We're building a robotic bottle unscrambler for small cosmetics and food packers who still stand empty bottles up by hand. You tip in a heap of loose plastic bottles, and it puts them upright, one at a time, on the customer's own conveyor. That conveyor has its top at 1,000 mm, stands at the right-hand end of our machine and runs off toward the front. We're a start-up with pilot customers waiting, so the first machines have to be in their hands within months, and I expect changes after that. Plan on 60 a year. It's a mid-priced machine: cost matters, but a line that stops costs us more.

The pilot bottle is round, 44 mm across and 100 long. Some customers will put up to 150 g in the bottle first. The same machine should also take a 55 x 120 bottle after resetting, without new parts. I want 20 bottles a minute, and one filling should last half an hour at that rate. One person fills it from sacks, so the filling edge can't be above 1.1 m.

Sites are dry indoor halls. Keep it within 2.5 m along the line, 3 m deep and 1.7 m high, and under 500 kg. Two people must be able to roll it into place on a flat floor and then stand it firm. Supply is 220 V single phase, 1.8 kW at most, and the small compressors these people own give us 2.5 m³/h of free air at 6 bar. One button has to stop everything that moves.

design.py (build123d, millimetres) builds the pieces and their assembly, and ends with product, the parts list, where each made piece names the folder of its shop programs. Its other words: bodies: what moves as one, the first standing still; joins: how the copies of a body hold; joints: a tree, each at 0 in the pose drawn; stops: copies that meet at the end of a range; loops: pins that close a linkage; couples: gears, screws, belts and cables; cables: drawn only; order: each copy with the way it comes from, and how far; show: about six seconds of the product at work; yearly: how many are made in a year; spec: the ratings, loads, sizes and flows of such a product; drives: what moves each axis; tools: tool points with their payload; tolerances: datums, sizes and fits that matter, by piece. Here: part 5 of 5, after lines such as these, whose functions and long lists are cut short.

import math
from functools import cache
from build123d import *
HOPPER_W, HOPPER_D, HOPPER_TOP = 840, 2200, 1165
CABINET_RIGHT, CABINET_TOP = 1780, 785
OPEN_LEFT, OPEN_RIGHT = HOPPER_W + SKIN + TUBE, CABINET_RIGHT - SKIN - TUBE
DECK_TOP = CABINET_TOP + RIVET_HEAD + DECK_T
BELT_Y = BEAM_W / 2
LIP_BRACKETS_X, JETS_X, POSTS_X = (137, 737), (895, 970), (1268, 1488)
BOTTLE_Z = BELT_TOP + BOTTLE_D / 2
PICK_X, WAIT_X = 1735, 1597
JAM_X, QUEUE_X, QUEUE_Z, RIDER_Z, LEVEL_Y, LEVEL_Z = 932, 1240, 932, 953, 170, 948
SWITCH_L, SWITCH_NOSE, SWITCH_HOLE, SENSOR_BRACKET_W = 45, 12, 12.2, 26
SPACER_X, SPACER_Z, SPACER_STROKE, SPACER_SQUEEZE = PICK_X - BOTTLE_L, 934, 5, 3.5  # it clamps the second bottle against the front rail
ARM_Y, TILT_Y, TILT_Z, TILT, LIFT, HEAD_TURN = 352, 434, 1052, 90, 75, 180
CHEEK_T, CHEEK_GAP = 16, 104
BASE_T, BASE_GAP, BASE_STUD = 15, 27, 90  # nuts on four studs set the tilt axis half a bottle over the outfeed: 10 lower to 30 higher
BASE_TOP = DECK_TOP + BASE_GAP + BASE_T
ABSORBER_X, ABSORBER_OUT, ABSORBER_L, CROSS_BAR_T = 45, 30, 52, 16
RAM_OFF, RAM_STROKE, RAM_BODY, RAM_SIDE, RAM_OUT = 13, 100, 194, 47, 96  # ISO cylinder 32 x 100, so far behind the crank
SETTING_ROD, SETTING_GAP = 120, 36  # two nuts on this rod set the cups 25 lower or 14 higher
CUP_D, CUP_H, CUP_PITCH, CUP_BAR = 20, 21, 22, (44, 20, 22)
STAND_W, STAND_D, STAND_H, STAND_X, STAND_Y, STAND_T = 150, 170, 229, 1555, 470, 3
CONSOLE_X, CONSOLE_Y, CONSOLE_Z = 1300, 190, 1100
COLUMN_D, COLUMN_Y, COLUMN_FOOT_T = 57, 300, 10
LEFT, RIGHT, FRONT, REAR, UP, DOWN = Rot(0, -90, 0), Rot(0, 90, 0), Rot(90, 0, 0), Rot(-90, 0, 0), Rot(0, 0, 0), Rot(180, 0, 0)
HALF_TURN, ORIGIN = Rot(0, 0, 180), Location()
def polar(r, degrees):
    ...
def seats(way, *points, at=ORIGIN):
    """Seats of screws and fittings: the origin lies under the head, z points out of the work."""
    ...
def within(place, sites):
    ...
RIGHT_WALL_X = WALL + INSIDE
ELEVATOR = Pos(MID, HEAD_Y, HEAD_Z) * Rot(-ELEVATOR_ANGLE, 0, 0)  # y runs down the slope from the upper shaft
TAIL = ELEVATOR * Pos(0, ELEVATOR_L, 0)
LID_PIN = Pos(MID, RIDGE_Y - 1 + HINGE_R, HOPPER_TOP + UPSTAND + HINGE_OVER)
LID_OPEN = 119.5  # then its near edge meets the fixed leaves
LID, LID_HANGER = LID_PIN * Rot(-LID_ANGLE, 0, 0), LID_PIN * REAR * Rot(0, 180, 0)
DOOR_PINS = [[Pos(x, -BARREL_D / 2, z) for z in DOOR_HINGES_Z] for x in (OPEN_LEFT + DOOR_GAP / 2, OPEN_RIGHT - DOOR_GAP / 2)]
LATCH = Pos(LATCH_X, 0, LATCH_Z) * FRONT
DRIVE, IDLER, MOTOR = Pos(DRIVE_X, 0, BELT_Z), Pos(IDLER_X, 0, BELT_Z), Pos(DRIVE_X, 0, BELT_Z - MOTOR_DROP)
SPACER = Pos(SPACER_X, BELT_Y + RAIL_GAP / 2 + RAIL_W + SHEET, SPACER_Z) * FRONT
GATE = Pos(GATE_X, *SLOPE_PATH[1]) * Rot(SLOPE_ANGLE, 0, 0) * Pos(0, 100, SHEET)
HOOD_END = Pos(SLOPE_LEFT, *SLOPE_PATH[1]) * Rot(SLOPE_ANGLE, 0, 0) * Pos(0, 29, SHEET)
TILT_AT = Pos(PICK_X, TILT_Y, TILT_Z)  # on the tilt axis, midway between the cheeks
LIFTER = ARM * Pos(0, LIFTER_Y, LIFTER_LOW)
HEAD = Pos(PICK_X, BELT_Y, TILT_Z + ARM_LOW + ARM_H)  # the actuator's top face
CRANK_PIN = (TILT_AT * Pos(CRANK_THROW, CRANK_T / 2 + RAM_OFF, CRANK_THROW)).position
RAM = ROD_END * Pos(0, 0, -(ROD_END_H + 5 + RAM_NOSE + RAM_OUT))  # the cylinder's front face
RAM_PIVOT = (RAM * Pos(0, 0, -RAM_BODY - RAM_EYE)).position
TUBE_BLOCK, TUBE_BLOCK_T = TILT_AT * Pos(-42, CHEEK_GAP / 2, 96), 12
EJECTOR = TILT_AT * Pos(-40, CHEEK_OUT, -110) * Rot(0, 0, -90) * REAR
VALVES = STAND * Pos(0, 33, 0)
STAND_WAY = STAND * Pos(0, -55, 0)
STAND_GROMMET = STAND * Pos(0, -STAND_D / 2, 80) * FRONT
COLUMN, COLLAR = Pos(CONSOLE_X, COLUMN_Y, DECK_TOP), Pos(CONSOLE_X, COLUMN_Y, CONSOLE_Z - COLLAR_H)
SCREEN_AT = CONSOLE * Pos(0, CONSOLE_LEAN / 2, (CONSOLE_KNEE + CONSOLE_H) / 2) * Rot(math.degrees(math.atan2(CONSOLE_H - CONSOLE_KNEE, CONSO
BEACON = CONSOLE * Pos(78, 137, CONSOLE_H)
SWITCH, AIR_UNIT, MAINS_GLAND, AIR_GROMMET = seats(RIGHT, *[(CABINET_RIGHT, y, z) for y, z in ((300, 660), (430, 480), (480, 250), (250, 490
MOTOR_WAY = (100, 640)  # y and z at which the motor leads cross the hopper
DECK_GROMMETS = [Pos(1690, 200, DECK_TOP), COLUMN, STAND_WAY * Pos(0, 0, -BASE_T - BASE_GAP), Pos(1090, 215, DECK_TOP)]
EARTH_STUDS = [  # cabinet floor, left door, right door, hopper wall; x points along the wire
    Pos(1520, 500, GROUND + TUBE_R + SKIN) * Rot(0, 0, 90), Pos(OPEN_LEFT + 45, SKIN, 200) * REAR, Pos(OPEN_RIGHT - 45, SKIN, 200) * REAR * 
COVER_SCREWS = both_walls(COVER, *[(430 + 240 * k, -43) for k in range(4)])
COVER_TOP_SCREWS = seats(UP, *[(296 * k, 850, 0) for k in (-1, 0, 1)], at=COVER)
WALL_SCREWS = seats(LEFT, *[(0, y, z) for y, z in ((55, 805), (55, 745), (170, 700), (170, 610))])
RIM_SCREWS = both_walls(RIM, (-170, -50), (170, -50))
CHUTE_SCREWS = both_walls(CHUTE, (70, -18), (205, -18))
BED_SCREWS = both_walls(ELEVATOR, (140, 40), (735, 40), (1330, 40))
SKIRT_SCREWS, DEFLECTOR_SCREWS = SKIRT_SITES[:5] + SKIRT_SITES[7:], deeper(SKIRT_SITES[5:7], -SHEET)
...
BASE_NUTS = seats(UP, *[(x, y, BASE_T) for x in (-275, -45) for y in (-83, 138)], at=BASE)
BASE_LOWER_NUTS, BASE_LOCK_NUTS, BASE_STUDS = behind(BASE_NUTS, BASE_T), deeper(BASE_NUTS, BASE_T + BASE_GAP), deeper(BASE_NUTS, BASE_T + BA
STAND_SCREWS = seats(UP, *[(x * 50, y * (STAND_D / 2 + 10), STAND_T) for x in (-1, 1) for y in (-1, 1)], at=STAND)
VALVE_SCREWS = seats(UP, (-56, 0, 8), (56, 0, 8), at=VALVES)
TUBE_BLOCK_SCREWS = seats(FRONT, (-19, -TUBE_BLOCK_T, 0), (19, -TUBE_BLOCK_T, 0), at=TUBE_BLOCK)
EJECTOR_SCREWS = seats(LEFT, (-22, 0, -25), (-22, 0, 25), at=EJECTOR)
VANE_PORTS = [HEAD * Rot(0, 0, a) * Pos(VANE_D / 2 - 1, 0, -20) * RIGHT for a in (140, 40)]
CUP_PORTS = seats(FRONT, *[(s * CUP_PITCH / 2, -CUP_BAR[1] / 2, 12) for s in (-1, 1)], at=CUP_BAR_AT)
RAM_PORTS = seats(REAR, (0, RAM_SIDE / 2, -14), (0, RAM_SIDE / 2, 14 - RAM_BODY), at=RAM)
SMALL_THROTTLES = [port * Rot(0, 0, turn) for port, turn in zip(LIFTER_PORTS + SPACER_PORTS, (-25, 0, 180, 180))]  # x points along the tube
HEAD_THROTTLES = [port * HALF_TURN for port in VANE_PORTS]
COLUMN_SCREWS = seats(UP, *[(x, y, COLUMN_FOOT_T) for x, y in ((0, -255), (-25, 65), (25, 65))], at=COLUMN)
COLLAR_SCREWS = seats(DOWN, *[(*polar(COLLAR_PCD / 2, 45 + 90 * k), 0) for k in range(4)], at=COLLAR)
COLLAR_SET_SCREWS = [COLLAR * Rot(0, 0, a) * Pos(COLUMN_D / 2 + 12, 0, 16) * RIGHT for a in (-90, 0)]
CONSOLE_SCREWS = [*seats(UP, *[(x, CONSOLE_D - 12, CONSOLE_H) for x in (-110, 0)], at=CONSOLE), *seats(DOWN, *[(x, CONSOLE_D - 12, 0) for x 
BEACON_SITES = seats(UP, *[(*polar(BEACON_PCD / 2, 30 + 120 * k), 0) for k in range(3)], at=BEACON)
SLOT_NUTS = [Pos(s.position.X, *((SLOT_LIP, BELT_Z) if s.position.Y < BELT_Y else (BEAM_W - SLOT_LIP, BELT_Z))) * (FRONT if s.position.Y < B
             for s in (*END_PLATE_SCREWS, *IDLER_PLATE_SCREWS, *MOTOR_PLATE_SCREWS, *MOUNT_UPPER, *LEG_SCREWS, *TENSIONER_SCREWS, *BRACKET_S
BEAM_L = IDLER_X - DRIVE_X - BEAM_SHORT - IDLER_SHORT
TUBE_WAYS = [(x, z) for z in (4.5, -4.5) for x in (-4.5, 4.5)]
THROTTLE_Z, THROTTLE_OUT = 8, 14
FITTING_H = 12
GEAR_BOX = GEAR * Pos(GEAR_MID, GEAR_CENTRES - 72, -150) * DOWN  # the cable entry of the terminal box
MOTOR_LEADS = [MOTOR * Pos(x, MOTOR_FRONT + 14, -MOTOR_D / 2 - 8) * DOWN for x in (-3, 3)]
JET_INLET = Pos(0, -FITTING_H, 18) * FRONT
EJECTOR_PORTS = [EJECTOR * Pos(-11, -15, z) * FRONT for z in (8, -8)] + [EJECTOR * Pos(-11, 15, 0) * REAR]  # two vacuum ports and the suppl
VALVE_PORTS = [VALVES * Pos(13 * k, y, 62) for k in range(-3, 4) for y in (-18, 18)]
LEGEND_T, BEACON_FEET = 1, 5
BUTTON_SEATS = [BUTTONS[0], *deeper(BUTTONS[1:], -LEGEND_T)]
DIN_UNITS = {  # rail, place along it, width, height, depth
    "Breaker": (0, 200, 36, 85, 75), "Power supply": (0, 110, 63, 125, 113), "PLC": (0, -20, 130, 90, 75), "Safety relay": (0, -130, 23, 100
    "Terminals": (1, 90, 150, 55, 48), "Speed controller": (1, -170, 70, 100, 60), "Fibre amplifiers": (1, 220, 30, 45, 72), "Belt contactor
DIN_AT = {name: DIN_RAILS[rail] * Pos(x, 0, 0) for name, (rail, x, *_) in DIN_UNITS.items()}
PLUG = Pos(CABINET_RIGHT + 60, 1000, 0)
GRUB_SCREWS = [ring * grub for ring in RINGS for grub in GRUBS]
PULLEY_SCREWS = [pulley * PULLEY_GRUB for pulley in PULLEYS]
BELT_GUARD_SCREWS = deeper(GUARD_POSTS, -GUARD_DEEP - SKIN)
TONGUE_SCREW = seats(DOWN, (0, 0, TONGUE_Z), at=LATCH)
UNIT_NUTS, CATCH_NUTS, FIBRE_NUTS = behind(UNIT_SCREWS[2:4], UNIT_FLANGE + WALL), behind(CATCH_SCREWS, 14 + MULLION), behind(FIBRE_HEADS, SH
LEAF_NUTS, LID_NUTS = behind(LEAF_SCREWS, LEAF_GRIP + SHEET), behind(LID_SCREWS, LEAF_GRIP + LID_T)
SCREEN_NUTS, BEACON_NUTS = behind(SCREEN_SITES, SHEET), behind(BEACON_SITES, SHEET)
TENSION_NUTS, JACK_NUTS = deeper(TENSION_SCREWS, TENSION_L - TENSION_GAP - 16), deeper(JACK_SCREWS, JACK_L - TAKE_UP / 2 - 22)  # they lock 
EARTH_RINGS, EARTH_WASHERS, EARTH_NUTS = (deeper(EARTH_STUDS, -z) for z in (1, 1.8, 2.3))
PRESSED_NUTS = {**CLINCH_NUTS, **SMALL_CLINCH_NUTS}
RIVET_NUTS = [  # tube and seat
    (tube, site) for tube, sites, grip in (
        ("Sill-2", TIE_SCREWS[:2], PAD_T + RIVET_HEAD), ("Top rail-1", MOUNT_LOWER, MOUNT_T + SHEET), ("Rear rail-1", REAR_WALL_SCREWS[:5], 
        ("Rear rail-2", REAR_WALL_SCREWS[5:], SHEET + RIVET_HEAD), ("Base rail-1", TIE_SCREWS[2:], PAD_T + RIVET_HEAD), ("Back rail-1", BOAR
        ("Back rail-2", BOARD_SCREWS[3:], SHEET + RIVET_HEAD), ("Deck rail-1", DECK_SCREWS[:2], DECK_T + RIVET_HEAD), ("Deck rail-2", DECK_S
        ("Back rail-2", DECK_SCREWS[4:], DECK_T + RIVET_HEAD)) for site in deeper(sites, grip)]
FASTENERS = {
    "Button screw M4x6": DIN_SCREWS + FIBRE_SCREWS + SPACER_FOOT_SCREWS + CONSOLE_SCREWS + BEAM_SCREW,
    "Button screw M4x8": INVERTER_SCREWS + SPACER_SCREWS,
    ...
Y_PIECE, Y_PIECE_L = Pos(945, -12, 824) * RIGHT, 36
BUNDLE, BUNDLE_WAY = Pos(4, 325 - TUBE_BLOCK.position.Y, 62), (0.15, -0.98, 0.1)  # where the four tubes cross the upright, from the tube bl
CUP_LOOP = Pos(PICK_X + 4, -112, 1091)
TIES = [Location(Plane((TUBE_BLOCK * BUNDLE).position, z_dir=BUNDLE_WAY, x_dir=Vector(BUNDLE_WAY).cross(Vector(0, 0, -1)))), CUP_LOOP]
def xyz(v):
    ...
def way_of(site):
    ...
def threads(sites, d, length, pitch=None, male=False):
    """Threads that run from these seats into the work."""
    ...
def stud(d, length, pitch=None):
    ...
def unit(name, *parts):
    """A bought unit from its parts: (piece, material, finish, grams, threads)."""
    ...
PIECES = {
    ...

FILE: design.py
    **unit("push button 22 mm, red, 1 NC, 24 V", ("Stop button", "zinc", "chrome", 45, stud(22, 16, 1.5)), ("Stop button cap", "PC", "#b81e3c plastic", 4)),
    **unit("latching mushroom stop button 40, for a 22 mm hole, 2 NC, 24 V", ("Emergency stop", "zinc", "chrome", 55, stud(22, 16, 1.5)), ("Emergency stop mushroom", "PC", "#d0344e plastic", 18)),
    **unit("LED warning beacon 115 with buzzer, 24 V 5 W", ("Beacon", "ABS", "white plastic", 300, threads([s * DOWN * Pos(0, 0, 12) for s in within(BEACON, BEACON_SITES)], 5, 12, male=True)),
           ("Beacon dome", "PC", "#e81e3c plastic", 110)),
    "Bottle": {"bought": "PET bottle 44 x 100", "material": "PET", "finish": "#62d23c plastic", "grams": 12, "prop": True}}
PIECES["Clinch nut M5"]["material"] = "hardened stainless steel"  # the kind that is sold for stainless sheet
PIECES["Cross bar"]["threads"] = threads([ORIGIN], 12, CROSS_BAR_T, 1)
PIECES["Stop pad"]["threads"] = threads(seats(RIGHT, (20, 0, 0)), 8, 20)


# ---- Bodies and joins

FASTENER_AT = {id(site): f"{name}-{k + 1}" for name, sites in FASTENERS.items() for k, site in enumerate(sites)}


def screws(*groups):
    return [FASTENER_AT[id(site)] for sites in groups for site in sites]


def copies(name, *numbers):
    return [f"{name}-{k}" for k in numbers]


def first(name, count):
    return copies(name, *range(1, count + 1))


def one(names):
    """Copies from a list in words; a name without a number means the first copy."""
    return [name if name[0] == "@" or name[-1].isdigit() and "-" in name else f"{name}-1" for name in names.split(", ")]


def joined(how, name, others):
    return [[one(name)[0], other, how] for other in one(others)]


def roller(k, shaft, hub):
    return [f"Roller tube-{k + 1}", shaft, *first(hub, 2), *copies("Flange bearing ring", 2 * k + 1, 2 * k + 2),
            *screws(HUB_SCREWS[2 * k:][:2], GRUB_SCREWS[4 * k:][:4])]


BODIES = {
    "frame": [],
    "upper roller": [*roller(0, "Head shaft-1", "Roller hub"), *first("Roller key", 2), *one("Gear key, Elevator gear motor output, End washer"), *screws(END_WASHER_SCREW)],
    "lower roller": roller(1, "Tail shaft-1", "Tail hub"),
    "motor shaft": [*one("Belt motor shaft, Pulley key-2, Timing pulley-2"), *screws(PULLEY_SCREWS[1:])],
    "drive pulley": [*one("Drive pulley, Pulley key, Timing pulley"), *first("Pulley bearing inner ring", 2), *screws(PULLEY_SCREWS[:1])],
    "idler pulley": ["Idler pulley-1", *copies("Pulley bearing inner ring", 3, 4)],
    "upright": [*one("Tilt shaft, Hub key, Crank key, Crank, Cylinder pin, Pin spacer, Rod end ball, Hub block, Upright, Guideway, Foot block, Approach cylinder"), *first("Tilt spacer", 2),
                *first("Tilt bearing inner ring", 2), *first("Small throttle", 2), *screws(TILT_SET_SCREWS, HUB_BLOCK_SCREWS, GUIDEWAY_SCREWS, UPRIGHT_SCREW, LIFTER_SCREWS, FOOT_BLOCK_SCREWS)],
    "beam": [*one("Carriage, Slider, Arm beam, Approach cylinder rod, Setting rod, Head plate, Vane actuator, Loop tie"), *first("Head throttle", 2),
             *screws(CARRIAGE_SCREWS, ARM_SCREWS, BEAM_SCREW, SETTING_NUTS, VANE_SCREWS, HEAD_PLATE_SCREWS)],
    "cups": [*one("Vane actuator shaft, Cup bar"), *first("Suction cup", 2), *first("Head fitting", 2), *screws(CUP_BAR_SCREW)],
    "barrel": ["Tilt cylinder-1", *first("Large throttle", 2)],
    "piston rod": one("Tilt cylinder rod, Rod end, Rod nut"),
    "spacer pad": [*one("Spacer cylinder rod, Spacer pad"), *screws(SPACER_PAD_SCREW)],
    "left door": [*one("Left door, Door strip, Weld stud-2, Ring terminal-2, Ring terminal sleeve-2, Wave washer-2"), *first("Left hinge upper half", 2), *screws(EARTH_NUTS[1:2])],
    "right door": [*one("Right door, Latch housing, Panel nut-5, Weld stud-3, Ring terminal-3, Ring terminal sleeve-3, Wave washer-3"), *first("Right hinge upper half", 2), *screws(EARTH_NUTS[2:3])],
    "lever": [*one("Latch lever, Latch tongue"), *screws(TONGUE_SCREW)],
    "lid": ["Lid-1", *first("Lid hinge moving leaf", 3), *screws(LID_SCREWS, LID_NUTS)]}

JOINS = [
    *[[sill, rail, "weld"] for sill in first("Sill", 2) for rail in first("Cross rail", 4)],
    *joined("weld", "Front post-1", "Sill-1, Top rail"), *joined("weld", "Front post-2", "Sill-2, Top rail"),
    *joined("weld", "Left wall", "Sill, Front post, Rear rail-1, Rear rail-2, Side lug"), *joined("weld", "Right wall", "Cross rail-2, Cross rail-3, Panel frame, Rear rail-1, Rear rail-2"),
    *joined("weld", "Front skin", "Front post-1, Front post-2, Top rail, Cross rail, Panel frame"),
    *joined("weld", "Castor pad-1", "Sill-1, Cross rail-1"), *joined("weld", "Castor pad-2", "Sill-1, Cross rail-4"), *joined("weld", "Castor pad-3", "Sill-2, Cross rail-4"),
    *joined("weld", "End lug-2", "Sill-1, Cross rail-4, Castor pad-2"), *joined("weld", "End lug-3", "Sill-2, Cross rail-4, Castor pad-3"),
    *joined("weld", "Belly pan", "Sill-1, Cross rail-2, Cross rail-3, Cross rail-4"),
    *joined("weld", "Joining post", "Door rail-1, Door rail-2, Base rail-1, Deck rail-1, Left skin"), *joined("weld", "Cabinet post-1", "Back rail-1, Back rail-2, Base rail-1, Deck rail-1, Left skin, Rear skin"),
    *joined("weld", "Cabinet post-2", "Door rail-1, Door rail-2, Base rail-2, Deck rail-2, Right skin, End lug-1"),
    *joined("weld", "Cabinet post-3", "Back rail-1, Back rail-2, Base rail-2, Deck rail-2, Right skin, Rear skin, End lug-4"),
    *joined("weld", "Mullion", "Door rail-1, Door rail-2"), *joined("weld", "Cabinet floor", "Door rail, Back rail, Base rail-1, Base rail-2"),
    *joined("weld", "Castor pad-4", "Door rail, Base rail-2, End lug-1"), *joined("weld", "Castor pad-5", "Back rail, Base rail-2, End lug-4"),
    *joined("weld", "Joining post", "Left hinge pin half-1, Left hinge pin half-2"), *joined("weld", "Cabinet post-2", "Right hinge pin half-1, Right hinge pin half-2"),
    *joined("weld", "Left door", "Door strip, Left hinge upper half-1, Left hinge upper half-2"), *joined("weld", "Right door", "Right hinge upper half-1, Right hinge upper half-2"),
    *joined("weld", "Roller tube-1", "Roller hub-1, Roller hub-2"), *joined("weld", "Roller tube-2", "Tail hub-1, Tail hub-2"),
    *joined("weld", "Stand", "Stand foot, Stand side-1, Stand side-2"), *joined("weld", "Stand foot", "Stand side-1, Stand side-2"),
    *joined("weld", "Column", "Column foot"), *joined("weld", "Console shell", "Console side-1, Console side-2"),
    *joined("press", "Drive pulley", "Pulley bearing inner ring-1, Pulley bearing inner ring-2"), *joined("press", "Idler pulley", "Pulley bearing inner ring-3, Pulley bearing inner ring-4"),
    *joined("press", "Rear cheek", "Dowel-1, Dowel-2"), *joined("glue", "Left wall", "Reflector"),
    *joined("press", "Tilt shaft", "Tilt bearing inner ring-1, Tilt bearing inner ring-2"),
    *[[f"{name}-1", f"DIN rail-{rail + 1}", "snap"] for name, (rail, *_) in DIN_UNITS.items()],
    *[[nut, sheet, "press"] for sheet, sites in PRESSED_NUTS.items() for nut in screws(sites)],
    *[[f"Rivet nut-{k + 1}", tube, "stake"] for k, (tube, _) in enumerate(RIVET_NUTS)],  # upset behind the tube's wall by the setting tool
    *joined("stake", "Sill-2", "Big rivet nut-1, Big rivet nut-2"), *joined("stake", "Front post-2", "Big rivet nut-3, Big rivet nut-4"),
    *[[sheet, f"Weld stud-{k + 1}", "weld"] for k, sheet in enumerate(one("Cabinet floor, Left door, Right door, Right wall"))],
    ["Bottle-1", "Conveyor belt-1", "rests"]]

X, Y, Z, NX, NY, NZ = [1, 0, 0], [0, 1, 0], [0, 0, 1], [-1, 0, 0], [0, -1, 0], [0, 0, -1]


def joint(name, kind, on, moves, at, axis, travel=None, **more):
    return {"name": name, "type": kind, "on": on, "moves": moves, "at": xyz(at), "axis": axis, **({"range": travel} if travel else {}), **more}


# Take-ups, belt tension, flap, rails, sensors, gate, top guide, stop, arm and cup height, throttles and feet are set once and clamped, and the castors only roll in transport: they have no joints
LEFT_DOOR_OPEN, RIGHT_DOOR_OPEN = 175, 97
JOINTS = [
    joint("elevator", "hinge", "frame", "upper roller", ELEVATOR, X),
    joint("lower roller", "hinge", "frame", "lower roller", TAIL, X),
    joint("belt", "hinge", "frame", "motor shaft", MOTOR, Y),
    joint("drive pulley", "hinge", "frame", "drive pulley", DRIVE, Y),
    joint("idler pulley", "hinge", "frame", "idler pulley", IDLER, Y),
    joint("tilt", "hinge", "frame", "upright", TILT_AT, NY, [0, TILT], after={"approach": LIFT}),  # about y, so that the bottle is set down clear of the arm's own sweep
    joint("approach", "slide", "upright", "beam", LIFTER, Z, [0, LIFT]),
    joint("head", "hinge", "beam", "cups", HEAD, Z, [0, HEAD_TURN], after={"approach": LIFT}),  # with the tilt, this turns a bottle by 90 degrees one way or the other
    joint("barrel swing", "hinge", "frame", "barrel", RAM_PIVOT, Y, [-4, 1]),
    joint("piston", "slide", "barrel", "piston rod", RAM, X, [-RAM_OUT, RAM_STROKE - RAM_OUT]),
    joint("spacer", "slide", "frame", "spacer pad", SPACER, NY, [0, SPACER_STROKE]),
    joint("left door", "hinge", "frame", "left door", DOOR_PINS[0][0], NZ, [0, LEFT_DOOR_OPEN], holds_by="hand", after={"latch": 90, "right door": RIGHT_DOOR_OPEN}),
    joint("right door", "hinge", "frame", "right door", DOOR_PINS[1][0], Z, [0, RIGHT_DOOR_OPEN], holds_by="hand", after={"latch": 90}),
    joint("latch", "hinge", "right door", "lever", LATCH, NY, [0, 90], holds_by="hand"),
    joint("lid", "hinge", "frame", "lid", LID_PIN, X, [0, LID_OPEN], holds_by=one("Lid hinge pin, Lid hinge moving leaf"))]


# ---- Order of assembly

def put(names, way=None, travel=40, **more):
    return {"put": one(names) if isinstance(names, str) else names, **({"from": way, "travel": travel} if way else {}), **more}


def group(name, *steps):
    return {"group": name, "steps": list(steps)}


def fit(name, way, travel):
    return put([f"@{name}"], way, travel)


def along_seats(names, sites, travel):
    """One step for each direction among these seats."""
    steps = {}
    for name, site in zip(names, sites):
        steps.setdefault(tuple(c + 0 for c in way_of(site)), []).append(name)
    return [put(batch, list(way), travel) for way, batch in steps.items()]


def tighten(*groups):
    """Steps that run in the screws and nuts of these seats, group by group."""
    steps = []
    for sites in groups:
        size = screws(sites)[0].rsplit("-", 1)[0].split("M")[-1].split("x")
        steps += along_seats(screws(sites), sites, 2 * int(size[0]) + int(size[-1]))
    return steps


def clinched(sheet):
    """Steps that take a sheet and press its nuts in."""
    return put(sheet), *tighten(PRESSED_NUTS[sheet])


def fit_clinched(sheet, way, travel):
    name = sheet.lower().replace("-", " ")
    return group(name, *clinched(sheet)), fit(name, way, travel)


def riveted(*tubes):
    """Steps that set the rivet nuts of these tubes."""
    nuts = [(f"Rivet nut-{k + 1}", site) for k, (tube, site) in enumerate(RIVET_NUTS) if tube.startswith(tubes)]
    return along_seats(*zip(*nuts), 20)


def with_lock_nuts(name, bolts, nuts):
    """Each bolt gets its nut before it is run in."""
    return [step for k, (bolt, nut) in enumerate(zip(bolts, nuts))
            for step in (group(f"{name} {k + 1}", put(screws([bolt])), put(screws([nut]), way_of(nut * DOWN), 75)), fit(f"{name} {k + 1}", way_of(bolt), 45))]


def roller_steps(k, shaft, hub, keys=()):
    lift = [20 * c for c in way_of(ELEVATOR)]
    return [group(f"roller {k + 1}", put(f"Roller tube-{k + 1}"), put(f"{hub}-1", NX), put(f"{hub}-2", X)), fit(f"roller {k + 1}", Z, 900), put(shaft, NX, 880),
            *[put(name, path=[[x, 0, 0], lift]) for name, x in zip(keys, (-28, 28))], *tighten(HUB_SCREWS[2 * k:][:2], GRUB_SCREWS[4 * k:][:4])]


def switch_steps(name, site, nut, nuts="Switch nut"):
    """A photo switch goes through its hole with the outer nut on, and gets the inner one."""
    return [group(name.lower(), put(name), put(f"{nuts}-{nut}", way_of(site * DOWN), 25)), fit(name.lower(), way_of(site), 20), put(f"{nuts}-{nut + 1}", way_of(site * DOWN), 15)]


def bearing(kind, *numbers):
    return copies(f"{kind} bearing outer ring", *numbers) + copies(f"{kind} bearing inner ring", *numbers)


OFF_BELT = way_of(ELEVATOR)
HOPPER_STEPS = [
    put("Sill"), put(first("Cross rail", 4), X), put("Sill-2", X), put(first("Front post", 2), Z), put("Belly pan", Z), *fit_clinched("Left wall-1", NX, 40), put(first("Rear rail", 2), X),
    *fit_clinched("Right wall-1", Z, 1060), put("Top rail", Z),
    group("front", *clinched("Panel frame-1"), put("Front skin", NY)), fit("front", NY, 40), put(first("Castor pad", 3), NZ), put("Side lug", NX), put(copies("End lug", 2, 3), NZ),
    put("Weld stud-4", NX), *riveted("Sill", "Top rail", "Rear rail"), put(first("Big rivet nut", 4), X, 20)]
CABINET_STEPS = [
    group("cabinet", put("Joining post"), put("Base rail-1, Deck rail-1", Y), put("Cabinet post-1", Y), put("Door rail-1, Door rail-2, Back rail-1, Back rail-2", X), put("Cabinet floor", X, 900),
          put("Cabinet post-2, Cabinet post-3", X), put("Base rail-2, Deck rail-2", X, 50), put("Mullion", NY, 50), put("Left skin", NX), put("Right skin", X), put("Rear skin", Y),
          put(copies("Castor pad", 4, 5), NZ), put(copies("End lug", 1, 4), NZ),
          group("left leaf", put("Left door"), put("Door strip", Y)), fit("left leaf", NY, 40), put("Right door", NY),
          put([copy for hand in ("Left", "Right") for half in ("pin", "upper") for copy in first(f"{hand} hinge {half} half", 2)], NY), *along_seats(first("Weld stud", 3), EARTH_STUDS, 40),
          *riveted("Base rail", "Back rail", "Deck rail"), put("Skin grommet-1", NX, 10), put("Skin grommet-2", X, 10),
          put("Magnetic catch", path=[[-10, 0, 0], [0, 80, 0]]), put(screws(CATCH_SCREWS), path=[[-48, 0, 0], [0, 80, 0]]), put(screws(CATCH_NUTS), path=[[12, 0, 0], [0, 80, 0]])),
    fit("cabinet", X, 40), put(screws(MODULE_BOLTS), path=[[70, 0, 0], [0, 50, 0], [0, 0, 700]]), put("Tie plate", NZ), *tighten(TIE_SCREWS),
    put(first("Castor fork", 5) + first("Castor wheel", 5), NZ), *tighten(CASTOR_SCREWS),
    *[step for k in range(5) for step in (group(f"foot {k + 1}", put(copies("Foot pad", k + 1) + copies("Foot stud", k + 1)), put(screws([FOOT_NUTS[5 + k]]), Z, 100)), fit(f"foot {k + 1}", NZ, 90))],
    put(screws(FOOT_NUTS[:5]), Z, 80),
    put("Latch housing, Latch lever", NY, 60), put("Panel nut-5", Y, 50), put("Latch tongue", Y, 10), *tighten(TONGUE_SCREW),
    put("Main switch", NX), put("Switch handle", X), *tighten(SWITCH_SCREWS), put("Air unit", X), put(screws(AIR_UNIT_SCREWS), NX, 70), put("Cable gland", X), put("Gland nut", NX),
    *along_seats(first("Ring terminal", 4) + first("Ring terminal sleeve", 4), 2 * EARTH_STUDS, 70), *along_seats(first("Wave washer", 4), EARTH_STUDS, 70), *along_seats(screws(EARTH_NUTS), EARTH_NUTS, 70),
    group("electrics", *clinched("Electrical plate-1"), put(first("DIN rail", 2), NY), *tighten(DIN_SCREWS), put([f"{name}-1" for name in DIN_UNITS], NY), put("Inverter, Earth bar", NY),
          *tighten(INVERTER_SCREWS, EARTH_SCREWS)),
    put("@electrics", path=[[0, -12, 0], [0, 0, 700]]), put(screws(BOARD_SCREWS), NY, 200), put("Deck", Z), *tighten(DECK_SCREWS), put(first("Deck grommet", 4), Z, 15), put("Mains plug", Z)]
ELEVATOR_STEPS = [
    put("Wall grommet-1", NX, 12), put("Wall grommet-2", X, 12), put("Drive plate", NX),
    put(copies("Flange bearing housing", 1, 4) + copies("Flange bearing ring", 1, 4), X), put(copies("Flange bearing housing", 2, 3) + copies("Flange bearing ring", 2, 3), NX),
    put("Nut bar-1", X), put("Nut bar-2", NX), *tighten(UNIT_SCREWS[:4], UNIT_SCREWS[4:], UNIT_NUTS), put("Take up block-1", NX), put("Take up block-2", X), *tighten(TAKE_UP_SCREWS),
    *with_lock_nuts("jack screw", JACK_SCREWS, JACK_NUTS),
    *roller_steps(0, "Head shaft", "Roller hub", first("Roller key", 2)), *roller_steps(1, "Tail shaft", "Tail hub"), *fit_clinched("Slider bed-1", OFF_BELT, 900), *tighten(BED_SCREWS),
    put("Cleated belt", in_place="wound"),  # it is drawn in open and hot-spliced in place
    put("Gear key", OFF_BELT, 10), put("Anchor spacer", NX),
    group("elevator drive", put("Elevator gear motor, Elevator gear motor output"), put("Torque arm", X), *tighten(GEAR_SCREWS)), fit("elevator drive", NX, 100),
    put("End washer", NX), *tighten(END_WASHER_SCREW, ANCHOR_SCREW), put("Elevator gear motor cap", NX),
    put("Rear wall", Z, 930), *tighten(REAR_WALL_SCREWS), *fit_clinched("Bin floor-1", Z, 900), *tighten(BIN_SCREWS),
    *[step for k in (1, 2) for step in (group(f"skirt {k}", *clinched(f"Skirt-{k}")), put([f"@skirt {k}"], path=[[0, -20, 10], [0, 0, 900]]))], *tighten(SKIRT_SCREWS),
    group("flap", put("Flap bar"), put("Flap", NY), put("Clamp strip-1", NY), *tighten(STRIP_SCREWS)), fit("flap", Z, 520), *tighten(FLAP_BAR_SCREWS),
    *fit_clinched("Chute-1", Z, 320), *tighten(CHUTE_SCREWS), put("Reflector", X),
    *fit_clinched("Rim strip-1", Z, 100), *fit_clinched("Rim strip-2", Z, 100), *tighten(RIM_SCREWS),
    *fit_clinched("Cover-1", Z, 80), *tighten(COVER_SCREWS, COVER_TOP_SCREWS, WALL_SCREWS),
    group("hatch", put("Lid"), put([copy for part in ("fixed leaf", "pin", "moving leaf") for copy in first(f"Lid hinge {part}", 3)], way_of(LID * DOWN)), *tighten(LID_SCREWS, LID_NUTS)), fit("hatch", Z, 80), *tighten(LEAF_SCREWS, LEAF_NUTS),
    put("Deflector", X), *tighten(DEFLECTOR_SCREWS), *fit_clinched("Return chute-1", X, 60), *tighten(RETURN_SCREWS),
    *fit_clinched("Guard-1", X, 40), put(screws(GUARD_SCREWS), path=[[-30, 0, 0], [0, 0, 70], [0, -700, 0]]), *tighten(GUARD_SIDE_SCREWS), *switch_steps("Level switch-1", LEVEL_SWITCH, 1, "Level switch nut")]
CONVEYOR_STEPS = [
    group("column", put("Column foot"), put("Column", Z)), fit("column", Z, 40), *tighten(COLUMN_SCREWS), put("Leg-1", Z), *tighten(LEG_FOOT_SCREWS[:2]),
    group("conveyor", put("Conveyor beam"), put(first("Slot nut", len(SLOT_NUTS)), NX, BEAM_L + 20), put("End plate, Idler plate-1", NY), *tighten(END_PLATE_SCREWS, IDLER_PLATE_SCREWS[:2]),
          *[step for k, name in enumerate(("Drive pulley", "Idler pulley")) for step in (
              group(f"pulley {k + 1}", put(name), put(bearing("Pulley", 2 * k + 1), NY, 15), put(bearing("Pulley", 2 * k + 2), Y, 50)), fit(f"pulley {k + 1}", Y, 120))],
          put("Conveyor belt", Y, 150), put("Motor plate, Idler plate-2", Y, 50),
          *tighten(IDLER_PLATE_SCREWS[2:], MOTOR_PLATE_SCREWS), put("Tension block-1", NY), put("Tension block-2", Y), *tighten(TENSIONER_SCREWS),
          *with_lock_nuts("tension screw", TENSION_SCREWS, TENSION_NUTS),
          put("Belt motor, Belt motor shaft", NY, 60), *tighten(MOTOR_SCREWS), put(first("Pulley key", 2), X, 10), put(first("Timing pulley", 2), Y), *tighten(PULLEY_SCREWS),
          put("Timing belt", in_place="wound"),  # it is laid over the flanges with the motor raised
          put(first("Standoff", 2), Y), put("Belt guard", Y), *tighten(BELT_GUARD_SCREWS, GUARD_TOP_SCREWS)),
    fit("conveyor", Z, 200), put(first("Mount plate", 2), NY), put(copies("Leg", 2, 3), Y), *tighten(MOUNT_LOWER, MOUNT_UPPER, LEG_SCREWS, LEG_FOOT_SCREWS[2:]),
    put(copies("Rail bracket", 1, 2, 3, 7, 8) + first("Lip bracket", 2) + ["Sensor bracket-1"], NY), put(copies("Rail bracket", 4, 5, 6) + ["Sensor bracket-2"], Y), *tighten(BRACKET_SCREWS), put("Clamping lever-1", NY),
    put("Rear guide rail", path=[[0, 0, 5], [0, -60, 0], [0, 0, 100]]), put("Guide rail", Z, 100), *tighten(RAIL_SCREWS), *switch_steps("Photo switch-1", PHOTO_SWITCHES[0], 1), *switch_steps("Photo switch-2", PHOTO_SWITCHES[1], 3),
    put(first("Fibre bracket", 2), Z), *tighten(FIBRE_SCREWS), *along_seats(first("Fibre head", 6), FIBRE_HEADS, 15), *tighten(FIBRE_NUTS),
    put("Spacer bracket", Z), *tighten(SPACER_FOOT_SCREWS), put("Spacer cylinder, Spacer cylinder rod", Y), *tighten(SPACER_SCREWS), put("Spacer pad", NY, 10), *tighten(SPACER_PAD_SCREW),
    put(copies("Small throttle", 3, 4), Z), put(first("Air jet", 2), Z), put("Y piece", NY),
    *fit_clinched("Sloping plate-1", NY, 200), *tighten(LIP_SCREWS), put("Hood end", way_of(HOOD_END)), *tighten(HOOD_END_SCREWS), put("Gate", way_of(GATE)), put(first("Wing screw", 2), way_of(GATE)),
    group("top guide", put("Top guide"), put(first("Guide post", 2), Z), put(first("Star knob", 2), Z)), fit("top guide", NY, 160), put(copies("Clamping lever", 2, 3), NY),
    group("stop", put("Stop bar"), put("Stop rod", X, 100), *tighten(STOP_NUTS[2:]), put(screws(STOP_NUTS[1:2]), NX, 90), put(screws(STOP_NUTS[:1]), NX, 40), put("Stop pad", NX),
          put("Buffer strip", Z), *tighten(BUFFER_SCREWS), put("Docking block", X), *tighten(DOCK_SCREWS), put("Dead plate", NZ), *tighten(DEAD_PLATE_SCREWS), put("Line socket", X, 50)),
    fit("stop", X, 100), *tighten(STOP_SCREWS), put("Bottle", Z, 60)]

ARM_STEPS = [
    group("beam", put("Arm beam"), put("Slider", Y), *tighten(ARM_SCREWS), put("Head plate", Z), *tighten(HEAD_PLATE_SCREWS), put("Vane actuator, Vane actuator shaft", NZ, 60), *tighten(VANE_SCREWS),
          *along_seats(first("Head throttle", 2), VANE_PORTS, 10), put("Cup bar", NZ), *tighten(CUP_BAR_SCREW), put(first("Suction cup", 2), NZ), put(first("Head fitting", 2), NY), *tighten(BEAM_SCREW)),
    group("approach drive", put("Foot block"), put("Approach cylinder, Approach cylinder rod", Z), *tighten(LIFTER_SCREWS), put(first("Small throttle", 2), NX), put("Setting rod", Z),
          put(screws(SETTING_NUTS[:1]), Z, SETTING_ROD), put(screws(SETTING_NUTS[2:]), Z, SETTING_ROD)),
    group("swinging arm", put("Hub block"), put("Upright", NY), *tighten(HUB_BLOCK_SCREWS), put("Guideway", NY), *tighten(GUIDEWAY_SCREWS), put("Carriage", Z, 180), *tighten(UPRIGHT_SCREW),
          fit("approach drive", NY, 40), *tighten(FOOT_BLOCK_SCREWS), fit("beam", Z, 200), *tighten(CARRIAGE_SCREWS), put(screws(SETTING_NUTS[1:2]), Z, 70)),
    group("tilt drive", put("Tilt cylinder, Tilt cylinder rod, Tilt cylinder ball"), put("Rod nut", X), put("Rod end, Rod end ball", X), put(first("Large throttle", 2), Z)),
    *[group(f"end stop {k}", put(f"Cross bar-{k}"), put(f"Shock absorber-{k}, Stop sleeve-{k}", Z, 60), put(f"Absorber nut-{k}", NZ)) for k in (1, 2)],
    group("stand", put("Stand foot"), put("Stand", Z), put("Stand side-1", NX), put("Stand side-2", X), put("Wall grommet-3", NY, 12)),
    group("base", put("Base plate"), put("Valve terminal", Z), *tighten(VALVE_SCREWS), fit("stand", Z, 100), *tighten(STAND_SCREWS)),
    group("arm", put("Tilt shaft"), put("Crank key", NZ, 10), put("Crank", Y, 90), *tighten(TILT_SET_SCREWS[1:]), put("Tilt spacer-1", NY, 110), put("Tilt spacer-2", Y, 70),
          put(bearing("Tilt", 1), NY, 60), put(bearing("Tilt", 2), Y), put("Front cheek", NY, 60), fit("end stop 1", Y, 130), fit("end stop 2", Y, 130), put("Rear cheek", Y), *tighten(CROSS_BAR_SCREWS),
          put(first("Dowel", 2), NZ), fit("base", NZ, 40), *tighten(CHEEK_SCREWS), put("Pivot block, Tube block", NY), put("Ejector", Y), *tighten(PIVOT_BLOCK_SCREWS, TUBE_BLOCK_SCREWS, EJECTOR_SCREWS),
          put("Pin spacer-1", Y), put("Pin spacer-2", NY), fit("tilt drive", Z, 130), put("Cylinder pin-1", Y, 70), put("Cylinder pin-2", NY, 60),
          put("Hub key", NZ, 10), fit("swinging arm", NY, 50), *tighten(TILT_SET_SCREWS[:1])),
    put(first("Base stud", 4), Z), put(screws(BASE_LOCK_NUTS), Z, BASE_STUD), put(screws(BASE_LOWER_NUTS), Z, BASE_STUD), fit("arm", Z, 300), put(screws(BASE_NUTS), Z, 50),
    put("Bundle tie, Loop tie", in_place="tied")]
CONSOLE_STEPS = [
    group("console", put("Console shell"), put("Console side-1", NX), put("Console side-2", X), put("Console plate", Y, 170), put("Collar", NZ), *tighten(COLLAR_SCREWS), put(first("Legend plate", 3), NY),
          put([*first("Start button", 2), *first("Start button cap", 2), *one("Stop button, Stop button cap, Emergency stop, Emergency stop mushroom")], NY, 50), put(first("Panel nut", 4), Y, 50),
          put("Touch screen, Touch screen glass", way_of(SCREEN_AT)), *tighten(SCREEN_NUTS), put("Beacon, Beacon dome", Z), *tighten(BEACON_NUTS), *fit_clinched("Console back-1", Y, 40), *tighten(CONSOLE_SCREWS)),
    fit("console", Z, 50), *tighten(COLLAR_SET_SCREWS), put("Service panel", NY), *tighten(PANEL_SCREWS), put("Access panel", NX), *tighten(ACCESS_SCREWS)]


# ---- Cables and tubes

def start(site, body="frame"):
    return [body, xyz(site), way_of(site)]


def end(site, body="frame"):
    return [body, xyz(site), way_of(site * DOWN)]


def via(point, way=None, body="frame"):
    return [body, xyz(point), way]


def cable(d, colour, *stops):
    """Where a stop has no direction, the cable runs from the stop before toward the one after."""
    stops = [via(s) if isinstance(s, tuple) else s for s in stops]
    ways = [s[2] or xyz((Vector(stops[k + 1][1]) - Vector(stops[k - 1][1])).normalized()) for k, s in enumerate(stops)]
    return {"d": d, "finish": f"{colour} plastic", "through": [[s[0], s[1], way] for s, way in zip(stops, ways)]}


def terminal(name, x, top=True):
    h, deep = DIN_UNITS[name][3:]
    return DIN_AT[name] * Pos(x, -0.4 * deep, h / 2 if top else -h / 2) * (UP if top else DOWN)


def bridge(d, colour, a, b, z):
    """A wire that loops from one terminal to another over the height z."""
    return cable(d, colour, start(a), ((a.position.X + b.position.X) / 2, (a.position.Y + b.position.Y) / 2, z), end(b))


def mouth(port):
    return port * Pos(0, 0, FITTING_H)


def outlet(throttle):
    return throttle * Pos(THROTTLE_OUT, 0, THROTTLE_Z) * RIGHT


def switch_lead(switch):
    return start(switch * Pos(0, 0, SWITCH_L - SWITCH_NOSE))


def upward(at, dx, dy, z0, z1, way=Z):
    """A straight run through a hole in the deck, the column or the stand."""
    return [via((at.position.X + dx, at.position.Y + dy, z), way) for z in (z0, z1)]


def across(dy, dz):
    """From the cabinet through the hopper's front bay and out at the left wall."""
    return [via((x, MOTOR_WAY[0] + dy, MOTOR_WAY[1] + dz), NX) for x in (HOPPER_W + 20, RIGHT_WALL_X - 15, 15, -8)]


def to_console(d, source, angle, *rest):
    return cable(d, "grey", start(source), (source.position.X, 520, 715), (COLUMN.position.X, 380, 715), *upward(COLUMN, *polar(7.5, angle), CABINET_TOP - 10, CONSOLE_Z + 10), *rest)


def to_button(d, source, angle, seat):
    back = seat * Pos(0, 0, -42) * DOWN
    return to_console(d, source, angle, ((back.position.X + CONSOLE_X) / 2, COLUMN_Y - 20, CONSOLE_Z + 48), end(back))


def out_at_front(port, dx, dz):
    """From a valve through the grommet in the stand's front."""
    p, g = port.position, STAND_GROMMET.position
    over = BASE_TOP + 95 + (p.Y - VALVES.position.Y + 18) / 3
    return [start(port), via((p.X, p.Y - 28, over), NY), via((g.X + dx, g.Y + 10, g.Z + dz), NY), via((g.X + dx, g.Y - 8, g.Z + dz), NY)]


def out_at_rear(port, rise):
    """From a valve through the stand's open rear."""
    return [start(port), via((port.position.X, STAND_Y + STAND_D / 2 + 8, port.position.Z + rise), [0, 0.8, 0.6])]


def through_block(k):
    """From behind the rear cheek through one way of the tube block, and over the upright."""
    x, y, z = (TUBE_BLOCK * Pos(TUBE_WAYS[k][0], 0, TUBE_WAYS[k][1])).position
    return [via((x, y + CHEEK_T + 4, z), NY), via((x, y - TUBE_BLOCK_T - 2, z), NY), via((x - 6, 425, z + 30), [0, -0.7, 0.7]),
            via(TIES[0] * Pos(*(math.copysign(3, c) for c in TUBE_WAYS[k]), 0), list(BUNDLE_WAY))]


def ring_end(k):
    return EARTH_RINGS[k] * Pos(21.5, 0, 2) * RIGHT


def earth_way(x):
    return EARTH_BAR * Pos(x, -8, 0) * FRONT


def door_slack(post, side):
    """A loop in a door's earth lead; it lies on the cabinet's floor, and pays out as the door opens."""
    return [(post + side * x, y, z) for x, y, z in ((150, 55, 195), (220, 140, 130), (50, 210, 125), (130, 330, 130))]


def to_lifter(d, port, dx, dz, target):
    """A slack loop to the approach cylinder; it is tied on near the tilt axis."""
    p = target.position
    return cable(d, "black", *out_at_front(port, dx, dz), (1580 + dx, p.Y + 25, 870 + dz), (1622 + dx, p.Y, 1005 + dz), via((1680 + dx, p.Y - 3, 1018), [0.6, 0, -0.8], "upright"), end(target, "upright"))


def down_deck(k):
    return upward(DECK_GROMMETS[0], *polar(7.5, 60 * k) if k < 6 else (0, 0), DECK_TOP + 8, CABINET_TOP - 8, NZ)


def to_plc(k, *stops):
    """A photo switch's lead, through the deck's left grommet."""
    return cable(4, "dark grey", *stops, *upward(DECK_GROMMETS[3], *polar(5, 120 * k), DECK_TOP + 8, CABINET_TOP - 8, NZ), (1150 + 10 * k, 380, 590), (1290 + 10 * k, 530, 505), end(terminal("PLC", 12 * k - 30, False)))


def fibre(k):
    head = FIBRE_HEADS[k] * Pos(0, 0, 9)
    x, s = head.position.X, 4 * (k % 3)
    slack = [(x + 4, -40, 915), (x - 4, -45, 850), (1660, -32 - s, 818), (1520, -26 - s, 805 + s), (1400 - 4 * s, -10, 812 + s), (1400, 70, 815 + s), (1480, 150, 818 + s), (1650, 192, 832 + s)]
    return cable(2.2, "black", start(head), *(slack if k < 3 else [((x + 1700) / 2, 150, 905)]), *down_deck(k), (1670, 330, 600), (1600 + s, 520, 490), end(terminal("Fibre amplifiers", 4 * k - 10)))


INVERTER_TOP, INVERTER_BOTTOM = [INVERTER * Pos(x, -70, 70) for x in (20, -20)], [INVERTER * Pos(x, -70, -70) * DOWN for x in (-20, 20)]
SWITCH_IN, SWITCH_OUT, SWITCH_EARTH = SWITCH * Pos(24, 0, -35) * RIGHT, SWITCH * Pos(-24, 0, -35) * LEFT, SWITCH * Pos(24, -14, -35) * RIGHT
VALVE_FRONT = [VALVES * Pos(x, -42, 19) * FRONT for x in (-10, 10)]
VALVE_INPUTS = [VALVES * Pos(47, y, 30) for y in (-30, 30, 15)]
BLUE, GREEN_YELLOW = "#2a7fd4", "#7ab62a"

# Supply rails
#   220 V, 10 A: mains cord, main switch, breaker; it feeds the 24 V supply and, through the contactor, the inverter (400 W).
#   Earth: from the cord to the earth bar, and from there to the inverter and its motor, the 24 V supply, and a stud each on cabinet, hopper and both doors.
#   24 V, 10 A: from the supply to the fuse terminals: 8 A for the belt drive (1.5 mm2), 2 A for PLC and screen, 2 A for the valves, 1 A for the sensors, 1 A for the safety relay.
# Drives and inputs
#   Elevator motor, 250 W, 1.4 A: inverter, 4 x 1 mm2; the worm holds the load, so there is no brake and no encoder.
#   Belt motor, 90 W, 5 A and 8 A at its peak: belt contactor (20 A), speed controller, red and black 1.5 mm2. The PLC starts both drives and sets their speeds, by one lead each.
#   Tilt, approach, head, spacer, ejector and air jets: valve terminal, one 25-core lead from the PLC; air at 4.5 bar, set on the air unit, by 8, 6 and 4 mm tubes. Meter-out throttles set each actuator's speeds.
#   Reed switches on the tilt and approach cylinders, and the ejector's vacuum switch: inputs of the valve terminal, one lead each. The head's half turn is timed.
#   Three fibre pairs: fibre amplifiers, then PLC. Line socket: terminals, then PLC. Start and stop buttons, screen and beacon: PLC, inside the column.
#   Emergency stop: two channels to the safety relay, which drops both contactors and the dump valve until the first green button resets it.
CABLES = [
    cable(10, "black", start(PLUG * Pos(0, 0, 18) * FRONT), (1860, 800, 12), (1900, 560, 130), *[via(MAINS_GLAND * Pos(0, 0, z), NX) for z in (28, -14)], (1700, 430, 340), end(SWITCH_IN)),
    cable(7, "grey", start(SWITCH_OUT), (1700, 370, 725), (1590, 530, 715), end(terminal("Breaker", 0))),
    cable(4, GREEN_YELLOW, start(SWITCH_EARTH), (1690, 400, 420), (1580, 540, 262), end(earth_way(30))),
    cable(4, GREEN_YELLOW, start(earth_way(-30)), (1400, 550, 250), (1080, 540, 330), end(INVERTER_BOTTOM[1])),
    cable(4, GREEN_YELLOW, start(earth_way(0)), (1510, 500, 300), (1500, 480, 470), end(terminal("Power supply", 0, False))),
    cable(4, GREEN_YELLOW, start(ring_end(0)), (1518, 552, 160), (1512, 555, 215), end(earth_way(10))),
    cable(4, GREEN_YELLOW, start(ring_end(1), "left door"), *door_slack(OPEN_LEFT, 1), (1400, 490, 170), end(earth_way(-10))),
    cable(4, GREEN_YELLOW, start(ring_end(2), "right door"), *door_slack(OPEN_RIGHT, -1), (1560, 480, 190), end(earth_way(20))),
    cable(4, GREEN_YELLOW, start(earth_way(-20)), (1380, 500, 235), (960, 170, 520), *across(0, -8)[:2], via((706, 112, 605), NZ), end(ring_end(3))),
    bridge(5, "grey", terminal("Breaker", -8, False), terminal("Power supply", 18, False), 525),
    bridge(6, "grey", terminal("Breaker", 8, False), terminal("Contactor", 0, False), 470),
    bridge(6, "grey", terminal("Contactor", -10), INVERTER_TOP[0], 730),
    bridge(3, "grey", terminal("Safety relay", -6), terminal("Contactor", 12), 695),
    bridge(4, "grey", terminal("PLC", -58), INVERTER_TOP[1], 760),
    cable(6, "grey", start(terminal("Power supply", -18, False)), end(terminal("Fuse terminals", 12))),
    bridge(6, "grey", terminal("Fuse terminals", 12, False), terminal("Terminals", -30, False), 330),
    bridge(6, "grey", terminal("Fuse terminals", -12, False), terminal("Belt contactor", 0, False), 325),
    bridge(6, "grey", terminal("Belt contactor", -8), terminal("Speed controller", 5), 478),
    cable(4, "grey", start(terminal("PLC", -55, False)), (1245, 555, 515), end(terminal("Speed controller", -20))),
    cable(8, "grey", start(terminal("PLC", 30, False)), end(terminal("Terminals", -40))),
    cable(5, "grey", start(terminal("Safety relay", 5, False)), (1320, 560, 490), end(terminal("Terminals", -65))),
    cable(4, "grey", start(terminal("Safety relay", -5, False)), end(terminal("Belt contactor", 10))),
    bridge(4, "grey", terminal("Fibre amplifiers", 0, False), terminal("Terminals", 60, False), 340),
    cable(8, "black", start(INVERTER_BOTTOM[0]), (975, 420, 480), (940, 180, 590), *across(5, 0), (-59, 170, 640), (-59, 340, 700), end(GEAR_BOX)),
    *[cable(3, colour, start(terminal("Speed controller", -s, False)), (1150, 480, 310), (960, 150 + s, 560), *across(-6, s), (-35, 55, 660 + s), (-70 + s, -15, 700), end(lead))
      for colour, s, lead in (("red", -3, MOTOR_LEADS[0]), ("black", 3, MOTOR_LEADS[1]))],
    to_console(6, terminal("PLC", -45), 120, (CONSOLE_X - 10, COLUMN_Y + 25, CONSOLE_Z + 85), end(SCREEN_AT * Pos(0, 10, -30) * DOWN)),
    to_console(4, terminal("PLC", -30), 60, end(BEACON * Pos(0, 0, BEACON_FEET) * DOWN * Pos(0, 0, 10)), end(BEACON * Pos(0, 0, BEACON_FEET) * DOWN)),
    to_button(4, terminal("Safety relay", 0), 180, BUTTON_SEATS[0]),
    *[to_button(4, terminal("PLC", 15 * k - 15), 180 + 60 * k, BUTTON_SEATS[k]) for k in (1, 2)],
    to_button(5, terminal("Safety relay", 5), 0, BUTTON_SEATS[3]),
    cable(8, "grey", start(terminal("PLC", 50)), (1460, 510, 715), *upward(STAND_WAY, -5, 0, CABINET_TOP - 10, BASE_TOP - 20), end(VALVE_FRONT[0])),
    cable(4, "black", start(terminal("Terminals", 35, False)), (1560, 480, 320), (1700, 280, 460), *[via(AIR_GROMMET * Pos(-6, 0, z), X) for z in (-10, 8)], (1815, 300, 515),
          end(AIR_UNIT * Pos(-42, -62, 23) * FRONT)),
    *[fibre(k) for k in range(6)],
    cable(4, "dark grey", start(LINE_SOCKET * Pos(0, 0, -20) * DOWN), (1795, -75, 870), (1725, -25, 815), (1695, 60, 808), (1690, 165, 825), *down_deck(6), (1650, 350, 580), (1530, 520, 490),
          end(terminal("Terminals", 55))),
    to_plc(0, switch_lead(PHOTO_SWITCHES[0]), via((JAM_X + 8, -72, 915), NZ), (985, -35, 826), (1060, 70, 815), (1085, 180, 828)),
    to_plc(1, switch_lead(PHOTO_SWITCHES[1]), (1205, 190, 895), (1120, 215, 850)),
    to_plc(2, switch_lead(LEVEL_SWITCH), (1080, 190, 905)),
    cable(3, "black", *out_at_rear(VALVE_INPUTS[2], 25), via((1650, 585, 960), X), end(EJECTOR * Pos(-22, 8, 0) * LEFT)),
    cable(3, "black", *out_at_rear(VALVE_INPUTS[1], 50), (1585, 590, 1040), via((1535, 510, 1160), NY), end(RAM * Pos(-8, RAM_SIDE / 2 - 1.5, -85) * REAR, "barrel")),
    to_lifter(3, VALVE_INPUTS[0], 7, 0, LIFTER * Pos(-17.75, -9, 40) * LEFT),

    cable(8, BLUE, start(AIR_UNIT * Pos(0, -70, 24) * FRONT), (1822, 290, 484), *[via(AIR_GROMMET * Pos(4, 0, z), NX) for z in (8, -10)], (1640, 340, 620),
          *upward(STAND_WAY, 5, 0, CABINET_TOP - 10, BASE_TOP - 20), end(VALVE_FRONT[1])),
    cable(6, "black", *out_at_rear(VALVE_PORTS[12], 90), (1596, 590, 1080), via((1597, 530, 1136), NY), end(outlet(RAM_PORTS[0]), "barrel")),
    cable(6, "black", *out_at_rear(VALVE_PORTS[13], 50), (1520, 600, 1060), via((1435, 530, 1134), NY), end(outlet(RAM_PORTS[1]), "barrel")),
    cable(6, BLUE, *out_at_rear(VALVE_PORTS[11], 45), via((1635, 600, 935), [0.8, 0, -0.6]), via((1678, 548, 880), [0.6, -0.8, 0]), end(EJECTOR_PORTS[2])),
    cable(6, "black", *out_at_rear(VALVE_PORTS[8], 120), (1630, 590, 1110), *through_block(0), via((1700, 110, 1180), [0, -0.45, -0.89], "beam"), via((1698, 80, 1085), NZ, "beam"),
          end(outlet(HEAD_THROTTLES[0]), "beam")),
    cable(6, BLUE, *out_at_rear(VALVE_PORTS[9], 70), (1640, 600, 1095), *through_block(1), via((1755, 125, 1165), [0.25, -0.55, -0.8], "beam"), via((1772, 80, 1075), NZ, "beam"),
          end(outlet(HEAD_THROTTLES[1]), "beam")),
    *[cable(6, colour, start(EJECTOR_PORTS[1 - k]), via((1688 + 12 * k, 545, 1090), Z), *through_block(2 + k), via((1730 + 8 * k, -5, 1180 + 15 * k), [0.05, -0.92, -0.39], "beam"),
            via(CUP_LOOP * Pos(6 * k - 3, 0, 0), NZ, "beam"), via((1724 + CUP_PITCH * k, -35, 990), [0, 0.9, -0.43], "cups"), end(mouth(CUP_PORTS[k]), "cups")) for k, colour in enumerate(("black", BLUE))],
    *[to_lifter(4, VALVE_PORTS[6 + k], 2 - 8 * (1 - k), 6 - 12 * k, outlet(SMALL_THROTTLES[k])) for k in range(2)],
    *[cable(4, "black", *out_at_front(VALVE_PORTS[2 + k], 2 - 8 * k, 5 - 10 * k), (1545 - 15 * k, 240, 940), (1560 - 15 * k, 140 + 20 * k, 955), end(outlet(SMALL_THROTTLES[2 + k]))) for k in range(2)],
    cable(4, BLUE, *out_at_front(VALVE_PORTS[0], -8, 0), (1450, 230, 835), (1300, 160, 816), (1000, 120, 805), (880, 70, 805), (872, 8, 812), (905, -12, 826), end(Y_PIECE * DOWN)),
    *[cable(4, BLUE, start(Y_PIECE * Pos(5 - 10 * k, 0, Y_PIECE_L)), (1040 + 30 * k, -30, 812 + 16 * k), via((1062 + 46 * k, -42, 870), Z), (1040 + 25 * k, -52 - 8 * k, 928),
            via((JETS_X[1 - k] + 26, -56 - 8 * k, 935), NX), end(JETS[1 - k] * JET_INLET)) for k in range(2)]]


product = {
    "name": "Bottle unscrambler with suction arm",
    "yearly": 60,
    "pieces": PIECES,
    "bodies": BODIES,
    "joins": JOINS,
    "joints": JOINTS,
    "loops": [{"between": ["piston rod", "upright"], "at": xyz(CRANK_PIN), "axis": Y}],
    "couples": [{"follows": "lower roller", "drive": "elevator", "between": one("Roller tube-2, Roller tube-1"), "belt": "Cleated belt-1"},
                {"follows": "drive pulley", "drive": "belt", "between": one("Timing pulley-1, Timing pulley-2"), "belt": "Timing belt-1"},
                {"follows": "idler pulley", "drive": "drive pulley", "between": one("Idler pulley, Drive pulley"), "belt": "Conveyor belt-1"}],
    "stops": [{"joint": "tilt", "at": 0, "between": one("Crank, Stop sleeve-1")}, {"joint": "tilt", "at": TILT, "between": one("Crank, Stop sleeve-2")},
              {"joint": "left door", "at": 0, "between": one("Door strip, Mullion")}, {"joint": "right door", "at": 0, "between": one("Right door, Door strip")}],
    "drives": [{"joint": "elevator", "by": one("Elevator gear motor, Elevator gear motor output"), "rated": 50, "peak": 75, "speed": 168},
               {"joint": "belt", "by": one("Belt motor, Belt motor shaft"), "rated": 5.7, "peak": 9, "speed": 720},
               {"joint": "tilt", "by": one("Tilt cylinder, Tilt cylinder rod"), "rated": 14, "peak": 16, "speed": 300},
               {"joint": "approach", "by": one("Approach cylinder, Approach cylinder rod"), "rated": 106, "peak": 141, "speed": 400},
               {"joint": "head", "by": one("Vane actuator, Vane actuator shaft"), "rated": 1.35, "peak": 1.35, "speed": 600},
               {"joint": "spacer", "by": one("Spacer cylinder, Spacer cylinder rod"), "rated": 38, "peak": 51, "speed": 100}],
    "tools": [{"on": "Cup bar-1", "at": [PICK_X, BELT_Y, BOTTLE_Z], "payload_kg": 0.15}],
    "cables": CABLES,
    "tolerances": {"together": [["Base plate", "Rear cheek"]]},  # screwed together for drilling and reaming their dowel holes, and kept as a pair
    "order": HOPPER_STEPS + CABINET_STEPS + ELEVATOR_STEPS + CONVEYOR_STEPS + ARM_STEPS + CONSOLE_STEPS,
    "show": [{"move": {"approach": LIFT}, "seconds": 0.4},
             {"move": {"elevator": 150, "belt": 640}, "seconds": 1, "steady": True},
             {"move": {"spacer": SPACER_STROKE, "approach": 0}, "seconds": 0.4},
             {"move": {"approach": LIFT}, "seconds": 0.4},
             {"move": {"head": HEAD_TURN}, "seconds": 0.7},
             {"move": {"tilt": TILT, "spacer": 0}, "seconds": 0.8},
             {"move": {"approach": 0}, "seconds": 0.4},
             {"move": {"approach": LIFT}, "seconds": 0.4},
             {"move": {"tilt": 0, "head": 0}, "seconds": 0.9},
             {"move": {"approach": 0}, "seconds": 0.4}],
    "spec": {"grams": 455000, "size": [None, None, 1500], "volts": 220, "watts": 1800,
             "flows": [{"of": "air", "bar": 0.6, "in": xyz(cup * Pos(0, 0, CUP_H - 2)), "out": xyz(port * Pos(0, 0, FITTING_H - 2)), "bore": 1.5} for cup, port in zip(CUPS, CUP_PORTS)]}}
